Waiters and sommeliers open dozens of bottles a shift at the table, one hand on the bottle and the other on the tool. They need a folding pocket corkscrew of the waiter's kind: a handle that levers against the bottle's lip, a worm, a small knife for the foil and a lifter for crown caps. It must draw long corks straight, without a tug at the end that spills wine. It lives in an apron pocket, gets wet with wine, and is rinsed and wiped. Guests see it, so the grip should look natural and feel warm.

The maker is a pocket-cutlery shop with a small woodworking bench. Its wire bender cannot forge a wire's end into a wider shape, and its presses do not pierce holes narrower than 1.2 times the strip's thickness.

| Target or limit | Value |
|---|---|
| Yearly volume | 100,000 |
| Size shut | at most 135 x 36 x 15 mm |
| Mass | at most 90 g |
| Bottle mouth (given) | 18.5 mm bore, 27 to 30 mm outside |
| Corks (given) | 38 to 50 mm long |
| Crown cap (given) | standard 26 mm size, about 29 mm across on the bottle |
| Hand force on a usual 300 N cork | at most 90 N |
| Tight cork, no lasting bend | 400 N |
| Cork lifted by leverage | at least 45 mm |
| Finger force for any setting made on the bottle | at most 5 N |
| Worm and knife stay where they are put | at least 2 N at their points |
| Life | 10,000 bottles |
| Factory cost | at most €8 |

## Design

**What a tight cork asks of hand and steel**

The handle pivots at its nose on a prop that stands on the lip. The worm hangs close to that pivot and the hand lifts the tail. With the worm's hinge pin 24 mm from the pivot and the hand at 105 mm, a 300 N cork needs 300 x 24 / 105 = 69 N. A pin at 35 mm would need 100 N and miss the limit. The lip carries the rest, 231 N. For the 400 N cork the hand gives 91 N and the lip 309 N, and I size the steel for that.

**Why one prop length is not enough**

The lip touches the prop about 11.5 mm from the cork's axis. With the worm screwed in almost to the start of its coil, its hinge pin stands about 25 mm above the lip, or 27.5 mm from the contact in a straight line.

A single short prop of 36 mm reaches at most 36 + 24 = 60 mm, which lifts the cork about 34 mm. A single long prop of 55 mm cannot be set at all, since its notch never comes nearer the pin than 55 - 24 = 31 mm. So there are two notches, at about 36 and 55 mm. The first starts the cork and the second takes the pin to about 72 mm above the lip, a lift of 47 mm.

**A first notch that gets out of the cork's way**

Both notches could be cut in one rigid lever. But the first, where it has to stand to take the lip, reaches about 8 mm further in than the second. The rim is only 4.3 to 5.8 mm wide, so the first notch would block the rising cork.

I therefore nest two folded channels on one pivot. The long lever carries the second notch. The short lever carries the first and swings 9.1° inward under a finger, until its web meets the long lever's arms. Its notch moves 36 x sin 9.1° = 5.7 mm. A return spring swings it out again when the finger lets go, and a tongue on its end stops against the inside of the long lever's web.

Both levers are 13 mm wide outside, in 1 mm strip. That leaves 11 mm for a 9 mm worm, and it sets the thickness of the whole tool. The long lever's arms step in 1.4 mm, one sheet and a 0.4 mm gap, to run inside the short lever. The opening between the short lever's ears and web is the cap lifter.

**One pivot that must both grip and run free**

The long lever should stay parked in the pocket, while the short one must spring back. A single tight rivet would hold both. Instead a brass bush clamps the long lever and a wave washer to the back liner. The short lever rides on a stainless 304 rivet inside the bush, and a shoulder on the rivet keeps its ears from being pinched. The return spring, 0.9 mm stainless spring wire, coils round the bush in the handle's 2.5 mm slot.

**The worm and its hinge**

The worm is 2.6 mm wire of 420 stainless, 9 mm across, with 4.75 turns of 8 mm pitch. Where the wire leaves the axis for the coil it is loaded 3.2 mm off centre. At 400 N that gives 400 x 3.2 / 1.73 mm³ = 740 MPa in bending, and the tight bend there raises it to an estimated 1,200 MPa. Hardened 420 yields near 1,350 MPa.

The wire cannot form its own hinge. Its section is 5.3 mm², the tang needs 5.5 x 2.4 = 13 mm², and the shop cannot upset wire ends. A separate shank takes the wire in a socket 5 mm deep. Brazing and hardening share one furnace heat.

**One spring for worm and knife**

The worm must stand square to the handle while it is screwed in, and the knife must stay shut in the pocket. Two separate springs would need their own pins. One 2.5 mm backspring of 420, on two pins near its middle, has an arm for each. The shank's end is square, so the front arm rests on a flat with the worm shut and again at 90°. Between them a corner lifts the arm 0.56 mm. The rear arm does the same on the knife's tang, which has flats for shut, half open and open. At 140° the knife's back meets a tail spacer, which takes the cutting force.

**A thin steel core with warm sides**

Two 1.2 mm liners of 420 carry all the pull. Five identical steel pins hold them 2.5 mm apart on collars, so the 2.4 mm tangs of worm and knife swing freely. The scales fill about 6 cm³. In steel they would add more than 40 g and break the mass limit, so they are mahogany, which also gives the grip its look. They stop short of the nose, where the levers straddle bare steel.

**Making 100,000 a year**

Liners and levers come from progressive dies. At this volume the dies pay, and folded strip suits the cost aim better than machined levers. The folds ask for a 1.5 mm inner radius. The two liners differ only in pivot hole and countersunk side.

Backspring, spacer and knife are blanked from the same strip. The 2.95 mm holes in spring and spacer, and the spacer's 2.6 mm hole for a brass pin, fall below 1.2 x 2.5 = 3.0 mm, so they are drilled in a jig. The knife's 3.0 mm hole can be pierced. Its faces, bevels and serration are ground after hardening.

Pins, rivet and bush are cold-headed, and the shank is cold-formed. Worm and return spring are coiled. The scales are routed, sanded and oiled. The only bought piece is the wave washer, 4.2 x 8 x 0.25 mm, which gives 55 N at 0.5 mm high.

**Putting it together**

Worm and shank are brazed, hardened and finished first. The back liner lies in a jig with the five steel pins standing in it. Backspring, spacer, worm and knife drop over the pins while the jig holds the spring's arms aside. The front liner closes the stack and the pins are peened. The scales are glued, then pinned through with two brass pins.

The long lever, washer and return spring go on the nose. The bush is pushed through and its end rolled over, to a stop that leaves the washer 0.5 mm. The short lever slides on from the nose and winds the spring up, and the rivet's tail is spun over.

**Against the brief**

- Volume: served by the dies and headed parts above.
- Size: met, 119 x 32 x 13 mm over the short lever's loop and the knife.
- Mass: met, 76 g.
- Hand force: met, 69 N with the handle level and about 300 x 17 / 67 = 76 N at its steepest, 50° up, against 90 N.
- 400 N cork: to be tested. I estimate that the worm's lead-in starts to yield near 450 N, so an exceptionally stuck cork can leave it slightly longer.
- Lift of 45 mm: missed at the worst. A straight cork rises 47 mm, but one that swells as it leaves the neck meets the levers' edges and stops at an estimated 44 mm. The rest is eased out by hand. The levers' edges must be cut back where the swollen cork meets them; how far, and whether the narrower arms still carry 309 N, has to be worked out.
- Bottle mouth: missed at the smallest neck. Both notches take the rim, but pushed fully home on a 27 mm neck their toes brush the cork. The short lever's toes must be shortened, but the long lever's notch narrowed from its outer end, since the rising cork pushes that lever outward and a shorter toe could slip off the lip. Both smaller notches may slip more easily and must be tried on 27 and 30 mm necks. The model doesn't yet have these changes to the notches, nor the cut-back lever edges named above.
- Corks: met at 38 mm, as even a lift of 44 mm frees it. A 50 mm one still has 3 mm or more in the neck after both strokes, to be eased out by hand. Whether it comes straight, and without a tug that spills wine, must be tried on full bottles.
- Crown caps: to be tested.
- Finger force: to be tested, estimated at 2 to 3 N.
- Holding force: to be tested, estimated at 3 N for the worm and 5 N for the knife. A hard squeeze on the shut knife's spine can press its edge onto the spring. The heel that holds the edge off must therefore bear nearer the stiff root of the spring's arm; how far has to be worked out.
- Life: to be tested. The backspring's arms reach up to an estimated 0.48% strain against the 0.5% I allow, so samples must be cycled before release.
- Wine and rinsing: to be tested. All the steel is stainless and the wood is oiled, but repeated wetting and drying must show that the slot doesn't rust and the scales stay glued.
- Cost: not costed, so still open; parts and labour must be added up against €8 before the dies are ordered. Folded levers, one pin for five places, near-identical liners and a single bought piece serve it.

design.py (build123d, millimetres) builds the pieces and their assembly, and ends with product, the parts list, where each made piece names the folder of its shop programs. Its other words: bodies: what moves as one, the first standing still; joins: how the copies of a body hold; joints: a tree, each at 0 in the pose drawn; after: joints that move first; holds_by: the pair that keeps a setting, or hand, or load; flexible: thin and springy; stops: copies that meet at the end of a range; followers: pushed along until they touch; springs: their two ends; order: each copy with the way it comes from, and how far; show: about six seconds of the product at work; set: formed after fitting; limbs: a latch, tab or flap that bends as part of its piece; yearly: how many are made in a year; spec: the ratings, loads, sizes and flows of such a product.

FILE: design.py
"""x runs from the lever rivet to the tail, y toward the handle's back."""
from math import asin, atan2, cos, degrees, hypot, radians, sin, tan

from build123d import *


def polar(radius, angle):
    return radius * cos(radians(angle)), radius * sin(radians(angle))


# Layers of the handle, from the middle plane outward
CORE_T, LINER_T, TANG_T = 2.5, 1.2, 2.4  # the tangs of worm and knife are ground to run in the core's slot
MID = 6.5  # half the handle
STEEL = CORE_T / 2 + LINER_T
SCALE_T = MID - STEEL

# Pins; a steel pin's collar keeps the liners apart, and its necks fill their holes once peened
BRASS_PINS, BRASS_HEAD = [(47.3, 10.7), (96.1, 4.1)], 3.1
BRASS_D, BRASS_HOLE = 2.5, 2.6
COLLAR_D, NECK_D, STEEL_HEAD, FIXED_HOLE, PIVOT_HOLE = 2.9, 2.3, 3.2, 2.95, 3.0
WORM_AT, KNIFE_AT, TAIL_PIN, SPRING_PINS = (24, -2), (88, 10), (102, 2.1), [(35, 13), (57, 8)]
STEEL_PINS = [WORM_AT, KNIFE_AT, TAIL_PIN, *SPRING_PINS]

# Outlines of the handle: corners (x, y, radius)
NOSE = [(-5.5, -4.3, 5), (-5.5, 4.1, 5), (12.5, 14.2, 75)]
BACK = [(47.5, 18.6, 70), (73.5, 13, 55), (88, 15.1, 2)]
TAIL = [(100.5, 8.6, 100), (113.2, -1.1, 0.8), (113.2, -2.6, 0.8), (94, -2.1, 10)]
BELLY = [(74, 6.4, 45), (47, 2.1, 60)]
WORM_BOSS = [(32.5, 3.9, 2), (28.5, -6.2, 4.5), (19.5, -6.2, 5), (15.5, -1.8, 4), (6, -1.8, 5), (2, -4.3, 5)]
LINER = NOSE + BACK + TAIL + BELLY + WORM_BOSS
SCALE_FOOT = [(28.7, 16.2, 0.5), *BACK, *TAIL, BELLY[0], (49, 2.5, 35), (33.2, 4.7, 13)]
SCALE_TOP = [(35.5, 12.6, 0.5), (47.5, 13, 40), (73.5, 10.2, 40), (86, 9.4, 8), (96, 6.3, 30), (103, 2.2, 0.4), (103, 1.4, 0.4), (95, 2, 10), (74, 8.9, 45), (49, 8.2, 30), (38, 9, 4)]
CROWN = [0, 25, 50, 70, 90]  # stations on the quarter ellipse that rises from a scale's foot to its top

# Worm shank, about its pin: a flat tang, whose square end is the detent's cam, and a barrel in which the wire is brazed
SHANK_W, SHANK_CHAMFER, BARREL_FROM, BARREL_TO, BARREL_D = 5.5, 0.9, 7.5, 13.5, 5.0
SOCKET_FROM, SOCKET_D = 8.5, 2.7

# Worm, about the same pin: right-handed, 38 of thread
WIRE_D, WORM_D, PITCH, TURNS = 2.6, 9.0, 8.0, 4.75
COIL_R = (WORM_D - WIRE_D) / 2
COIL_FROM, LEAD_R = 22.8, 3.0
LEAD = [(SOCKET_FROM, 0, 0), (15.5, 0, 0), (21, 4, -2.4), (COIL_FROM, 2.3, COIL_R), (COIL_FROM, 0, COIL_R)]  # three bends lead into the coil, within its diameter
COIL = Plane((COIL_FROM, 0, 0), x_dir=(0, 0, 1), z_dir=(1, 0, 0)) * Edge.make_helix(PITCH, PITCH * TURNS, COIL_R)
FACET_ANGLE, FACET_W = 15, 5
CHORD = COIL @ 0.995 - COIL @ 0.95
POINT = Plane(COIL @ 0.995, x_dir=CHORD, z_dir=CHORD.cross(COIL % 0.995)).location
FACETS = [(POINT * Rot(X=turn) * Rot(Y=FACET_ANGLE) * Pos(X=1.5), length) for turn, length in [(-90, 4.3), (30, 7), (150, 7)]]

# Knife, about its pin, its edge along x
KNIFE_TILT, PLUNGE_X = -6, -5.6
KNIFE_SHUT = Pos(*KNIFE_AT) * Rot(Z=KNIFE_TILT)
NICK_AT, NICK_R, NICK_SLOPE = (-19, 6, 0.1), 23, 10  # the nail nick's deepest point, the radius and slope of its floor
KNIFE_OPEN, TANG, EDGE_Y, POINT_X = 140, 4.0, 1.0, -35
BEVELS = [(0.15, 6), (0, 20)]  # flat grind and cutting edge: half thickness at the edge, angle a side
TEETH, TOOTH_PITCH, GULLET_W, GULLET_DEPTH, GULLET_SLOPE = 12, 2, 1.8, 0.6, 25  # serration, ground from the front
GULLETS = [PLUNGE_X - (n + 1.5) * TOOTH_PITCH for n in range(TEETH)]
TANG_CORNERS = [(*polar(TANG / cos(radians(KNIFE_OPEN / 4)), KNIFE_OPEN * k / 4 - 90), r) for k, r in [(5, 2.4), (3, 1.6), (1, 1.6)]]  # flats for open, half open and shut
KICK = [(PLUNGE_X + 0.2, -TANG, 0.8), (PLUNGE_X + 0.2, EDGE_Y, 0.8)]  # shut, it rests on the spring and keeps the edge off it
KNIFE = [(POINT_X, EDGE_Y, 0.3), (-32.5, 3.1, 4), (-24.5, 7.6, 10), (-12.5, 7.6, 55), *TANG_CORNERS, *KICK]

# Backspring: a pinned bar with one arm for the worm and one for the knife
PRELOAD = 0.5  # each arm is drawn free, this far into the tang that it presses; its pad slants, and lies level once bent
WORM_PAD = WORM_AT[1] + SHANK_W / 2 - PRELOAD
SPRING_BAR = [(11, 8.6, 1), (11, 12.2, 1), (19.7, 15.1, 75), (43.6, 18.1, 70), (52.5, 17.2, 1)]  # flush with the liners' back
UNDER_KNIFE = [(-35.3, -1, 3), (-28.3, -1.6, 2.5), (-26.8, -5.1, 2.5), (-19.5, 0.1 * PRELOAD - TANG, 40), (3, 1.1 * PRELOAD - TANG, 1)]  # in the knife's frame
KNIFE_ARM = [*[(*tuple((KNIFE_SHUT * Pos(x, y)).position)[:2], r) for x, y, r in UNDER_KNIFE], (90.3, 3.2, 1), (66.3, 5.15, 35)]
WORM_ARM = [BELLY[1], (33, 3.9, 4), (27.5, WORM_PAD + 0.1, 3), (20.5, WORM_PAD - 0.1, 1), (20.5, 3.2, 1), (26.4, 3.4, 3), (32.3, 7.1, 5), (43.5, 5.7, 30)]
SPRING_SLOT = [(51.2, 6.1, 2.6), (50.2, 10.2, 3), (48.2, 13.1, 1.6), (42.5, 9.2, 5), (32, 10.2, 10)]  # it passes the front brass pin
BACKSPRING = SPRING_BAR + KNIFE_ARM + WORM_ARM + SPRING_SLOT
WORM_ROOT, KNIFE_ROOT = (48.5, 4.4), (62.5, 6.1)

# Tail spacer: its top face stops the open knife
SPACER = [(91.8, 5.9, 1), (98.8, 9.1, 1), (104.5, 5.5, 40), *TAIL[1:], (91.2, -0.9, 0.8)]

# Lever pivot: a bush, rolled over, clamps the long lever and a wave washer to the back liner; the short lever is free on a shoulder rivet inside it
WAVE_OD, WAVE_ID, WAVE_T, WAVE_HIGH, WAVES = 8, 4.2, 0.25, 0.5, 2  # 0.75 high when free
BUSH_HOLES, BUSH_PLAY, BUSH_BORE, FLANGE_D, FLANGE_T = (5.0, 4.0), 0.15, 3.0, 5.2, 0.3  # holes in front and at the back
RIVET_HEAD, RIVET_DOME = 4.2, 1.1
RIVET_D, TAIL_D, TAIL_HEAD, TAIL_DOME = 2.9, 2.2, 3.6, 0.9

# Levers: two nested channels with the same outside; their notches sit on a bottle lip of 18.5 bore and 27 to 30 outside
SHEET_T, BEND_R, LEVER_GAP, LEVER_HALF, WEB_Y, ARM_HALF = 1.0, 1.5, 0.4, MID, -10.2, 3.3
WALL_Y, MIDDLE_R, STEP = WEB_Y + SHEET_T + BEND_R, BEND_R + SHEET_T / 2, SHEET_T + LEVER_GAP
EAR_Z = STEEL + WAVE_HIGH + SHEET_T  # outside of the long lever's ears
EAR_STEP = LEVER_HALF - STEP - EAR_Z
SHORT_WEB, LONG_WEB = (11.7, 33.3), (41.8, 63.5)
SHORT_JOGGLES = [(11.3, EAR_STEP, 12)]  # where each starts, how far in it steps, its angle
LONG_JOGGLES = [(39.7, STEP, 30), (13.5, EAR_STEP, 12)]
SHORT_WALL = [(SHORT_WEB[0], WALL_Y, 0), (SHORT_WEB[0], -3.3, 2), (6.5, -3.1, 5), (0.5, -5.9, 4), (-5.4, -4.5, 4.5), (-5.4, 5, 5), (11, 4.2, 20),
              (36.5, 3.7, 1), (34.8, -6, 3), (SHORT_WEB[1], WALL_Y, 0)]
LONG_EAR = [(5.5, -ARM_HALF, 5), (1.5, -4.3, 4), (-4.3, -4.3, 4), (-4.3, 4.3, 4), (1.5, 4.3, 4), (5.5, ARM_HALF, 5)]
LONG_WALL = [(LONG_WEB[0], WALL_Y, 0), (37.6, -ARM_HALF, 1), *LONG_EAR, (37.4, ARM_HALF, 1), (40.5, 0.8, 8), (49, 0.7, 40), (55.4, 1.3, 1),
             (55.3, -5.4, 0.8), (LONG_WEB[1], WALL_Y, 0)]
LOOP_ANGLE, LOOP_DEPTH = 50, 2.3
TONGUE_W, TONGUE_END = 6, 45
SHORT_HOLES = (BUSH_BORE, TAIL_D)  # the rivet's tail fills the back one
ARROW_X, ARROW, ARROW_LINE, ARROW_DEPTH = 24.8, [(0, 2.5), (4, -2.4), (1.5, -2.4), (1.5, -6.4)], 0.5, 0.15
PUSH, LEVER_SHUT, LEVER_OPEN, WORM_OPEN = 9.1, -2.6, 269, 157  # angles at the stops

# Return spring, round the bush: one leg is cranked round the cap lifter to the short lever's web, one is hooked under an arm of the long lever
RETURN_WIRE, RETURN_R, RETURN_PITCH, RETURN_PRELOAD = 0.9, 3.2, 0.92, 18
HOOK_R, HOOK_Z, FOOT_Y = 1.8, -5.1, WEB_Y + SHEET_T + RETURN_WIRE / 2
CRANK, HOOK_AT = [(19, FOOT_Y), (15.5, FOOT_Y), (14.5, -1.7)], (14, -ARM_HALF - RETURN_WIRE / 2)
LEG_ANGLES = [degrees(atan2(y, x) + side * asin(RETURN_R / hypot(x, y))) for (x, y), side in [(CRANK[-1], 1), (HOOK_AT, -1)]]
RETURN_WRAP = 540 + LEG_ANGLES[0] - LEG_ANGLES[1]
RETURN_Z = RETURN_PITCH * RETURN_WRAP / 720


def outline(corners):
    """The face within corners (x, y, radius)."""
    with BuildSketch(mode=Mode.PRIVATE) as sketch:
        with BuildLine():
            FilletPolyline([c[:2] for c in corners], radius=[c[2] for c in corners], close=True)
        make_face()
    return sketch.face()


def plate(corners, thickness, holes, hole_d):
    """A pierced blank, even about z = 0."""
    with BuildPart() as part:
        extrude(outline(corners), thickness / 2, both=True)
        with Locations(*holes):
            Hole(hole_d / 2)
    return part.part


def liner(pivot_hole):
    """Countersunk on its upper face."""
    with BuildPart() as part:
        add(plate(LINER, LINER_T, BRASS_PINS, BRASS_HOLE))
        Hole(pivot_hole / 2)
        with Locations(Pos(Z=LINER_T / 2)), Locations(*STEEL_PINS):
            CounterSinkHole(NECK_D / 2, STEEL_HEAD / 2, counter_sink_angle=90)
    return part.part


def make_front_liner():
    return liner(BUSH_HOLES[0])


def make_back_liner():
    return mirror(liner(BUSH_HOLES[1]), Plane.XY)


def make_backspring():
    return plate(BACKSPRING, CORE_T, SPRING_PINS, FIXED_HOLE)


def make_tail_spacer():
    with BuildPart() as spacer:
        add(plate(SPACER, CORE_T, [TAIL_PIN], FIXED_HOLE))
        with Locations(BRASS_PINS[1]):
            Hole(BRASS_HOLE / 2)
    return spacer.part


def scale_section(angle):
    share = 1 - cos(radians(angle))
    corners = [tuple(a + (b - a) * share for a, b in zip(foot, top)) for foot, top in zip(SCALE_FOOT, SCALE_TOP)]
    return Pos(Z=SCALE_T * sin(radians(angle))) * outline(corners)


def make_front_scale():
    with BuildPart() as wood:
        loft([scale_section(angle) for angle in CROWN])
        with Locations(Pos(Z=SCALE_T)), Locations(*BRASS_PINS):
            CounterSinkHole(BRASS_HOLE / 2, BRASS_HEAD / 2, counter_sink_angle=90)
    return wood.part


def make_back_scale():
    return mirror(make_front_scale(), Plane.XY)


def make_knife():
    with BuildPart() as knife:
        add(plate(KNIFE, TANG_T, [(0, 0)], PIVOT_HOLE))
        for land, angle in BEVELS:
            slope = tan(radians(angle))
            with BuildSketch(Plane.YZ.offset(PLUNGE_X)):
                Polygon((EDGE_Y - 1, land - slope), (EDGE_Y + (TANG_T - land) / slope, TANG_T), (EDGE_Y - 1, TANG_T), align=None)
                mirror(about=Plane.XZ)
            extrude(amount=POINT_X - PLUNGE_X, mode=Mode.SUBTRACT)
        with BuildSketch():  # serration
            with Locations(*[(x, EDGE_Y + GULLET_DEPTH) for x in GULLETS]):
                Polygon((0, 0), (-GULLET_W, -2 * GULLET_DEPTH), (GULLET_W, -2 * GULLET_DEPTH), align=None)
        extrude(amount=TANG_T, dir=(0, *polar(1, GULLET_SLOPE)), both=True, mode=Mode.SUBTRACT)
        with Locations(Pos(NICK_AT) * Rot(X=90 - NICK_SLOPE) * Pos(Y=NICK_R)):  # nail nick
            Cylinder(NICK_R, 5, align=(Align.CENTER, Align.CENTER, Align.MIN), mode=Mode.SUBTRACT)
    return knife.part


def make_worm_shank():
    with BuildPart() as shank:
        with BuildSketch() as tang:
            with Locations((BARREL_FROM, 0)):
                Rectangle(BARREL_FROM + SHANK_W / 2, SHANK_W, align=(Align.MAX, Align.CENTER))
            chamfer(tang.vertices().group_by(Axis.X)[0], SHANK_CHAMFER)
            Circle(PIVOT_HOLE / 2, mode=Mode.SUBTRACT)
        extrude(amount=TANG_T / 2, both=True)
        with BuildSketch(Plane.YZ.offset(BARREL_FROM)):
            Circle(BARREL_D / 2)
        extrude(amount=BARREL_TO - BARREL_FROM)
        with Locations(Plane.YZ.offset(BARREL_TO)):
            Hole(SOCKET_D / 2, BARREL_TO - SOCKET_FROM)
    return shank.part


def make_worm():
    with BuildPart() as worm:
        with BuildLine(mode=Mode.PRIVATE) as lead:
            FilletPolyline(*LEAD, radius=LEAD_R)
        start, rest = lead.wire().trim(0, 0.93), COIL.trim(0.015, 1)
        with BuildLine() as path:
            add([start, rest])
            Spline(start @ 1, rest @ 0, tangents=(start % 1, rest % 0))
        with BuildSketch(Plane.YZ.offset(SOCKET_FROM)):
            Circle(WIRE_D / 2)
        sweep(path=path.wire())
        for place, length in FACETS:
            with Locations(place):
                Box(length, FACET_W, WIRE_D, align=(Align.MAX, Align.CENTER, Align.MIN), mode=Mode.SUBTRACT)
    return worm.part


def band(points):
    """The edge of the lever strip, bent along a middle line with these corners."""
    with BuildSketch(mode=Mode.PRIVATE) as sketch:
        with BuildLine():
            FilletPolyline(*points, radius=MIDDLE_R)
            offset(amount=SHEET_T / 2)
        make_face()
    return sketch.face()


def channel(wall, web, joggles, holes):
    """A web and two walls, which step inward toward the rivet; holes: in the front ear and the back one."""
    z = LEVER_HALF - SHEET_T / 2
    line = [(web[1] + 5, z)]
    for start, step, angle in joggles:
        x = start - MIDDLE_R * tan(radians(angle / 2))
        line += [(x, z), (x - step / tan(radians(angle)), z - step)]
        z -= step
    with BuildPart() as lever:
        with BuildSketch(Plane.XZ):  # walls
            add(band([*line, (-10, z)]))
            mirror(about=Plane.XZ)
        extrude(amount=-WEB_Y, both=True)
        extrude(outline(wall), 2 * LEVER_HALF, both=True, mode=Mode.INTERSECT)
        with BuildSketch(Plane.YZ.offset(web[0])):  # web and its two folds
            with Locations((WEB_Y + LEVER_HALF, 0)):
                RectangleRounded(2 * LEVER_HALF, 2 * LEVER_HALF, BEND_R + SHEET_T)
                RectangleRounded(2 * (LEVER_HALF - SHEET_T), 2 * (LEVER_HALF - SHEET_T), BEND_R, mode=Mode.SUBTRACT)
            split(bisect_by=Plane.YZ.offset(WALL_Y), keep=Keep.BOTTOM)
        extrude(amount=web[1] - web[0])
        for hole, side in zip(holes, (Align.MIN, Align.MAX)):
            Cylinder(hole / 2, LEVER_HALF, align=(Align.CENTER, Align.CENTER, side), mode=Mode.SUBTRACT)
    return lever.part


def make_long_lever():
    return channel(LONG_WALL, LONG_WEB, LONG_JOGGLES, BUSH_HOLES)


def make_short_lever():
    x, y = SHORT_WEB[1] + MIDDLE_R * tan(radians(LOOP_ANGLE / 2)), WEB_Y + SHEET_T / 2
    dip, slope = LOOP_DEPTH + MIDDLE_R / cos(radians(LOOP_ANGLE)) - MIDDLE_R, tan(radians(LOOP_ANGLE))
    with BuildPart() as lever:
        add(channel(SHORT_WALL, SHORT_WEB, SHORT_JOGGLES, SHORT_HOLES))
        with BuildSketch():  # loop and tongue
            add(band([(x - 3, y), (x, y), (x + dip / slope, y - dip), (x + (2 * dip + SHEET_T) / slope, y + SHEET_T), (TONGUE_END + 1, y + SHEET_T)]))
            split(bisect_by=Plane.YZ.offset(TONGUE_END), keep=Keep.BOTTOM)
        extrude(amount=TONGUE_W / 2, both=True)
        with BuildSketch(*[Plane((ARROW_X, 0, side * LEVER_HALF)) for side in (1, -1)]):  # arrows
            arrow = Polygon(*[(-u, v) for u, v in ARROW], *ARROW[:0:-1], align=None)
            offset(arrow, -ARROW_LINE, kind=Kind.INTERSECTION, mode=Mode.SUBTRACT)
        extrude(amount=ARROW_DEPTH, both=True, mode=Mode.SUBTRACT)
    return lever.part


def make_return_spring():
    coil = Plane((0, 0, RETURN_Z), x_dir=(*polar(1, LEG_ANGLES[0] - 90), 0), z_dir=(0, 0, -1)) * Edge.make_helix(RETURN_PITCH, 2 * RETURN_Z, RETURN_R)
    with BuildPart() as spring:
        with BuildLine() as path:
            leg = FilletPolyline(*[(*at, RETURN_Z) for at in CRANK], coil @ 0, radius=HOOK_R)
            add(coil)
            FilletPolyline(coil @ 1, (*HOOK_AT, -RETURN_Z), (*HOOK_AT, HOOK_Z), radius=HOOK_R)
        with BuildSketch(Plane(leg @ 0, z_dir=leg % 0)):
            Circle(RETURN_WIRE / 2)
        sweep(path=path.wire())
    return spring.part


def pin(*corners):
    """A pin as peened into two countersinks; corners (diameter, z) from its middle to a head's rim."""
    with BuildPart() as part:
        with BuildSketch(Plane.XZ):
            Polygon((0, 0), *[(d / 2, z) for d, z in corners], (0, corners[-1][1]), align=None)
            mirror(about=Plane.XZ)
        revolve()
    return part.part


def make_steel_pin():
    return pin((COLLAR_D, 0), (COLLAR_D, CORE_T / 2), (NECK_D, CORE_T / 2), (NECK_D, STEEL - (STEEL_HEAD - NECK_D) / 2), (STEEL_HEAD, STEEL))


def make_brass_pin():
    return pin((BRASS_D, 0), (BRASS_D, MID - (BRASS_HEAD - BRASS_D) / 2), (BRASS_HEAD, MID))


def make_wave_washer():
    wave = (WAVE_HIGH - WAVE_T) / 2
    rims = [Edge.make_spline([(*polar(d / 2, a), wave + wave * cos(radians(WAVES * a))) for a in range(0, 360, 10)], periodic=True) for d in (WAVE_ID, WAVE_OD)]
    with BuildPart() as washer:
        extrude(Face.make_surface_from_curves(*rims), amount=WAVE_T, dir=(0, 0, 1))
    return washer.part


def make_lever_bush():
    front, back = ((hole - BUSH_PLAY) / 2 for hole in BUSH_HOLES)
    end = EAR_Z + FLANGE_T
    with BuildPart() as bush:
        with BuildSketch(Plane.XZ):
            Polygon((0, -end), (FLANGE_D / 2, -end), (FLANGE_D / 2, -EAR_Z), (back, -EAR_Z), (back, -CORE_T / 2), (front, -CORE_T / 2), (front, end), (0, end), align=None)
        revolve()
        Hole(BUSH_BORE / 2)
    return bush.part


def make_lever_rivet():
    half, shoulder = EAR_Z + STEP, -EAR_Z - LEVER_GAP
    top, rim, tip, tail_rim = (0, half + RIVET_DOME), (RIVET_HEAD / 2, half), (0, -half - TAIL_DOME), (TAIL_HEAD / 2, -half)
    with BuildPart() as rivet:
        with BuildSketch(Plane.XZ):
            with BuildLine():
                Polyline(rim, (RIVET_D / 2, half), (RIVET_D / 2, shoulder), (TAIL_D / 2, shoulder), (TAIL_D / 2, -half), tail_rim)
                TangentArc(tip, tail_rim, tangent=(1, 0))
                Line(tip, top)
                TangentArc(top, rim, tangent=(1, 0))
            make_face()
        revolve()
    return rivet.part


if __name__ == "__main__":
    middle = Pos(Z=MID)
    steel_pin, brass_pin = make_steel_pin(), make_brass_pin()
    assembly = Compound(children=[
        middle * Pos(Z=LINER_T / 2 - STEEL) * make_back_liner(),  # Back liner-1
        middle * Pos(Z=STEEL - LINER_T / 2) * make_front_liner(),  # Front liner-1
        middle * make_backspring(),  # Backspring-1
        middle * make_tail_spacer(),  # Tail spacer-1
        middle * Pos(Z=-STEEL) * make_back_scale(),  # Back scale-1
        middle * Pos(Z=STEEL) * make_front_scale(),  # Front scale-1
        *[middle * Pos(*at) * steel_pin for at in STEEL_PINS],  # Steel pin
        *[middle * Pos(*at) * brass_pin for at in BRASS_PINS],  # Brass pin
        middle * Pos(*WORM_AT) * make_worm(),  # Worm-1
        middle * Pos(*WORM_AT) * make_worm_shank(),  # Worm shank-1
        middle * KNIFE_SHUT * make_knife(),  # Knife-1
        middle * make_long_lever(),  # Long lever-1
        middle * make_short_lever(),  # Short lever-1
        middle * make_return_spring(),  # Return spring-1
        middle * Pos(Z=-STEEL - WAVE_HIGH) * make_wave_washer(),  # Wave washer-1
        middle * make_lever_bush(),  # Lever bush-1
        middle * make_lever_rivet(),  # Lever rivet-1
    ])

UP, DOWN = [0, 0, 1], [0, 0, -1]
STEEL_COPIES, BRASS_COPIES = [f"Steel pin-{n + 1}" for n in range(len(STEEL_PINS))], ["Brass pin-1", "Brass pin-2"]
product = {
    "name": "Waiter's corkscrew with a two-step lever",
    "yearly": 100000,

    "pieces": {
        "Back liner": {"folder": "back_liner", "material": "stainless steel 420", "finish": "stainless steel"},
        "Front liner": {"folder": "front_liner", "material": "stainless steel 420", "finish": "stainless steel"},
        "Backspring": {"folder": "backspring", "material": "stainless steel 420", "finish": "stainless steel"},
        "Tail spacer": {"folder": "tail_spacer", "material": "stainless steel 420", "finish": "stainless steel"},
        "Back scale": {"folder": "back_scale", "material": "mahogany", "finish": "mahogany"},
        "Front scale": {"folder": "front_scale", "material": "mahogany", "finish": "mahogany"},
        "Steel pin": {"folder": "steel_pin", "material": "stainless steel 304", "finish": "stainless steel", "set": True},
        "Brass pin": {"folder": "brass_pin", "material": "brass C260", "finish": "brass", "set": True},
        "Worm": {"folder": "worm", "material": "stainless steel 420", "finish": "stainless steel"},
        "Worm shank": {"folder": "worm_shank", "material": "stainless steel 420", "finish": "stainless steel"},
        "Knife": {"folder": "knife", "material": "stainless steel 420", "finish": "stainless steel"},
        "Long lever": {"folder": "long_lever", "material": "stainless steel 420", "finish": "stainless steel"},
        "Short lever": {"folder": "short_lever", "material": "stainless steel 420", "finish": "stainless steel"},
        "Return spring": {"folder": "return_spring", "material": "stainless spring steel 301", "finish": "stainless steel", "flexible": True},
        "Wave washer": {"bought": "wave spring washer 4.2 x 8 x 0.25, two waves, 0.75 free, 55 N, stainless", "material": "stainless spring steel 301", "finish": "stainless steel", "grams": 0.07, "flexible": True},
        "Lever bush": {"folder": "lever_bush", "material": "brass C260", "finish": "brass", "set": True},
        "Lever rivet": {"folder": "lever_rivet", "material": "stainless steel 304", "finish": "stainless steel", "set": True},
    },
    # the return spring has a leg on each lever
    "bodies": {"handle": ["Back liner-1"], "long lever": ["Long lever-1", "Lever bush-1", "Wave washer-1", "Return spring-1"], "short lever": ["Short lever-1", "Lever rivet-1"],
               "worm": ["Worm shank-1", "Worm-1"], "knife": ["Knife-1"]},
    # the steel pins are peened down on their collars and the rivet on its shoulder, so that no pivot is pinched; the bush is rolled to a stop that leaves the wave washer its height
    "joins": [
        *[[copy, liner, "stake"] for copy in STEEL_COPIES for liner in ("Front liner-1", "Back liner-1")],
        *[[copy, wood, "stake"] for copy in BRASS_COPIES for wood in ("Front scale-1", "Back scale-1")],
        ["Front scale-1", "Front liner-1", "glue"], ["Back scale-1", "Back liner-1", "glue"],
        ["Worm-1", "Worm shank-1", "braze"],  # nickel filler, in the hardening furnace
        ["Lever bush-1", "Long lever-1", "stake"], ["Lever rivet-1", "Short lever-1", "stake"],
    ],
    # the worm needs the levers only to stay ahead of it, and the short lever can be pushed once they are off the handle
    "joints": [
        {"name": "lever", "type": "hinge", "on": "handle", "moves": "long lever", "at": [0, 0, MID], "axis": DOWN, "range": [LEVER_SHUT, LEVER_OPEN], "holds_by": ["Wave washer-1", "Back liner-1"]},
        {"name": "push", "type": "hinge", "on": "long lever", "moves": "short lever", "at": [0, 0, MID], "axis": UP, "range": [0, PUSH], "after": {"lever": 90}},
        {"name": "worm", "type": "hinge", "on": "handle", "moves": "worm", "at": [*WORM_AT, MID], "axis": DOWN, "range": [0, WORM_OPEN], "after": {"lever": 230}, "holds_by": ["Backspring-1", "Worm shank-1"]},
        {"name": "knife", "type": "hinge", "on": "handle", "moves": "knife", "at": [*KNIFE_AT, MID], "axis": DOWN, "range": [0, KNIFE_OPEN], "holds_by": ["Backspring-1", "Knife-1"]},
    ],
    "limbs": [
        {"name": "worm arm", "of": "Backspring-1", "box": [[19, -1, -CORE_T], [WORM_ROOT[0], 8, CORE_T]], "at": [*WORM_ROOT, 0], "axis": DOWN, "range": [0, 2.6]},
        {"name": "knife arm", "of": "Backspring-1", "box": [[KNIFE_ROOT[0], 2, -CORE_T], [92, 10, CORE_T]], "at": [*KNIFE_ROOT, 0], "axis": DOWN, "range": [0, 2.6]},
    ],
    "followers": [{"joint": "worm arm", "between": ["worm arm", "Worm shank-1"], "toward": -1}, {"joint": "knife arm", "between": ["knife arm", "Knife-1"], "toward": -1}],
    "stops": [
        {"joint": "lever", "at": LEVER_SHUT, "between": ["Long lever-1", "Worm-1"]},
        {"joint": "lever", "at": LEVER_OPEN, "between": ["Short lever-1", "Front liner-1"]},  # the web meets both liners
        {"joint": "push", "at": 0, "between": ["Short lever-1", "Long lever-1"]},
        {"joint": "push", "at": PUSH, "between": ["Short lever-1", "Long lever-1"]},
        {"joint": "worm", "at": 0, "between": ["Worm-1", "Front liner-1"]},
        {"joint": "worm", "at": WORM_OPEN, "between": ["Worm shank-1", "Front liner-1"]},
        {"joint": "knife", "at": 0, "between": ["Knife-1", "Backspring-1"]},
        {"joint": "knife", "at": KNIFE_OPEN, "between": ["Knife-1", "Tail spacer-1"]},
    ],
    "springs": [{"copy": "Return spring-1", "from": ["short lever", [*CRANK[0], MID + RETURN_Z]], "to": ["long lever", [*HOOK_AT, MID + HOOK_Z]]}],
    # a jig holds the backspring's arms aside while worm and knife go on their pins; the short lever winds the return spring up as it slides on
    "order": [
        {"group": "worm", "steps": [{"put": ["Worm shank-1"]}, {"put": ["Worm-1"], "from": [1, 0, 0], "travel": 10}]},
        {"put": ["Back liner-1"]},
        {"put": STEEL_COPIES, "from": UP, "travel": 15},
        *[{"put": [copy], "from": UP, "travel": 15} for copy in ("Backspring-1", "Tail spacer-1", "@worm", "Knife-1", "Front liner-1")],
        {"put": ["Back scale-1"], "from": DOWN, "travel": 15},
        {"put": ["Front scale-1"], "from": UP, "travel": 15},
        {"put": BRASS_COPIES, "from": DOWN, "travel": 20},
        *[{"put": [copy], "from": [0, -1, 0], "travel": 20} for copy in ("Long lever-1", "Wave washer-1", "Return spring-1")],
        {"put": ["Lever bush-1"], "from": UP, "travel": 20},
        {"put": ["Short lever-1"], "from": [-1, 0, 0], "travel": 60},
        {"put": ["Lever rivet-1"], "from": UP, "travel": 20},
    ],
    "show": [
        {"move": {"knife": KNIFE_OPEN}, "seconds": 0.7}, {"move": {"knife": 0}, "seconds": 0.5},  # cut the foil
        {"move": {"lever": 150}, "seconds": 0.7}, {"move": {"worm": 90}, "seconds": 0.5},  # open
        {"move": {"lever": 51, "worm": 57, "push": PUSH}, "seconds": 0.6}, {"move": {"lever": 117, "worm": 125}, "seconds": 0.9},  # first pull
        {"move": {"lever": 48, "worm": 57, "push": 0}, "seconds": 0.6}, {"move": {"lever": 133, "worm": 140}, "seconds": 0.9},  # second pull
        {"move": {"worm": 0}, "seconds": 0.5}, {"move": {"lever": 0}, "seconds": 0.5},
    ],
    "spec": {"size": [119, 32, 13], "grams": 76, "loads": [
        {"on": "Worm-1", "newtons": 300, "way": [1, 0, 0], "at": [WORM_AT[0] + COIL_FROM + PITCH, WORM_AT[1], MID]},  # the cork's pull
        {"on": "Worm-1", "newtons": 20, "way": UP, "at": [WORM_AT[0] + COIL_FROM + TURNS * PITCH, WORM_AT[1], MID]},  # a skew start
        {"on": "Short lever-1", "newtons": 230, "way": [-1, 0, 0], "at": [36, 0, MID]},  # the lip on each notch
        {"on": "Long lever-1", "newtons": 230, "way": [-1, 0, 0], "at": [55, 0, MID]},
    ]},
}
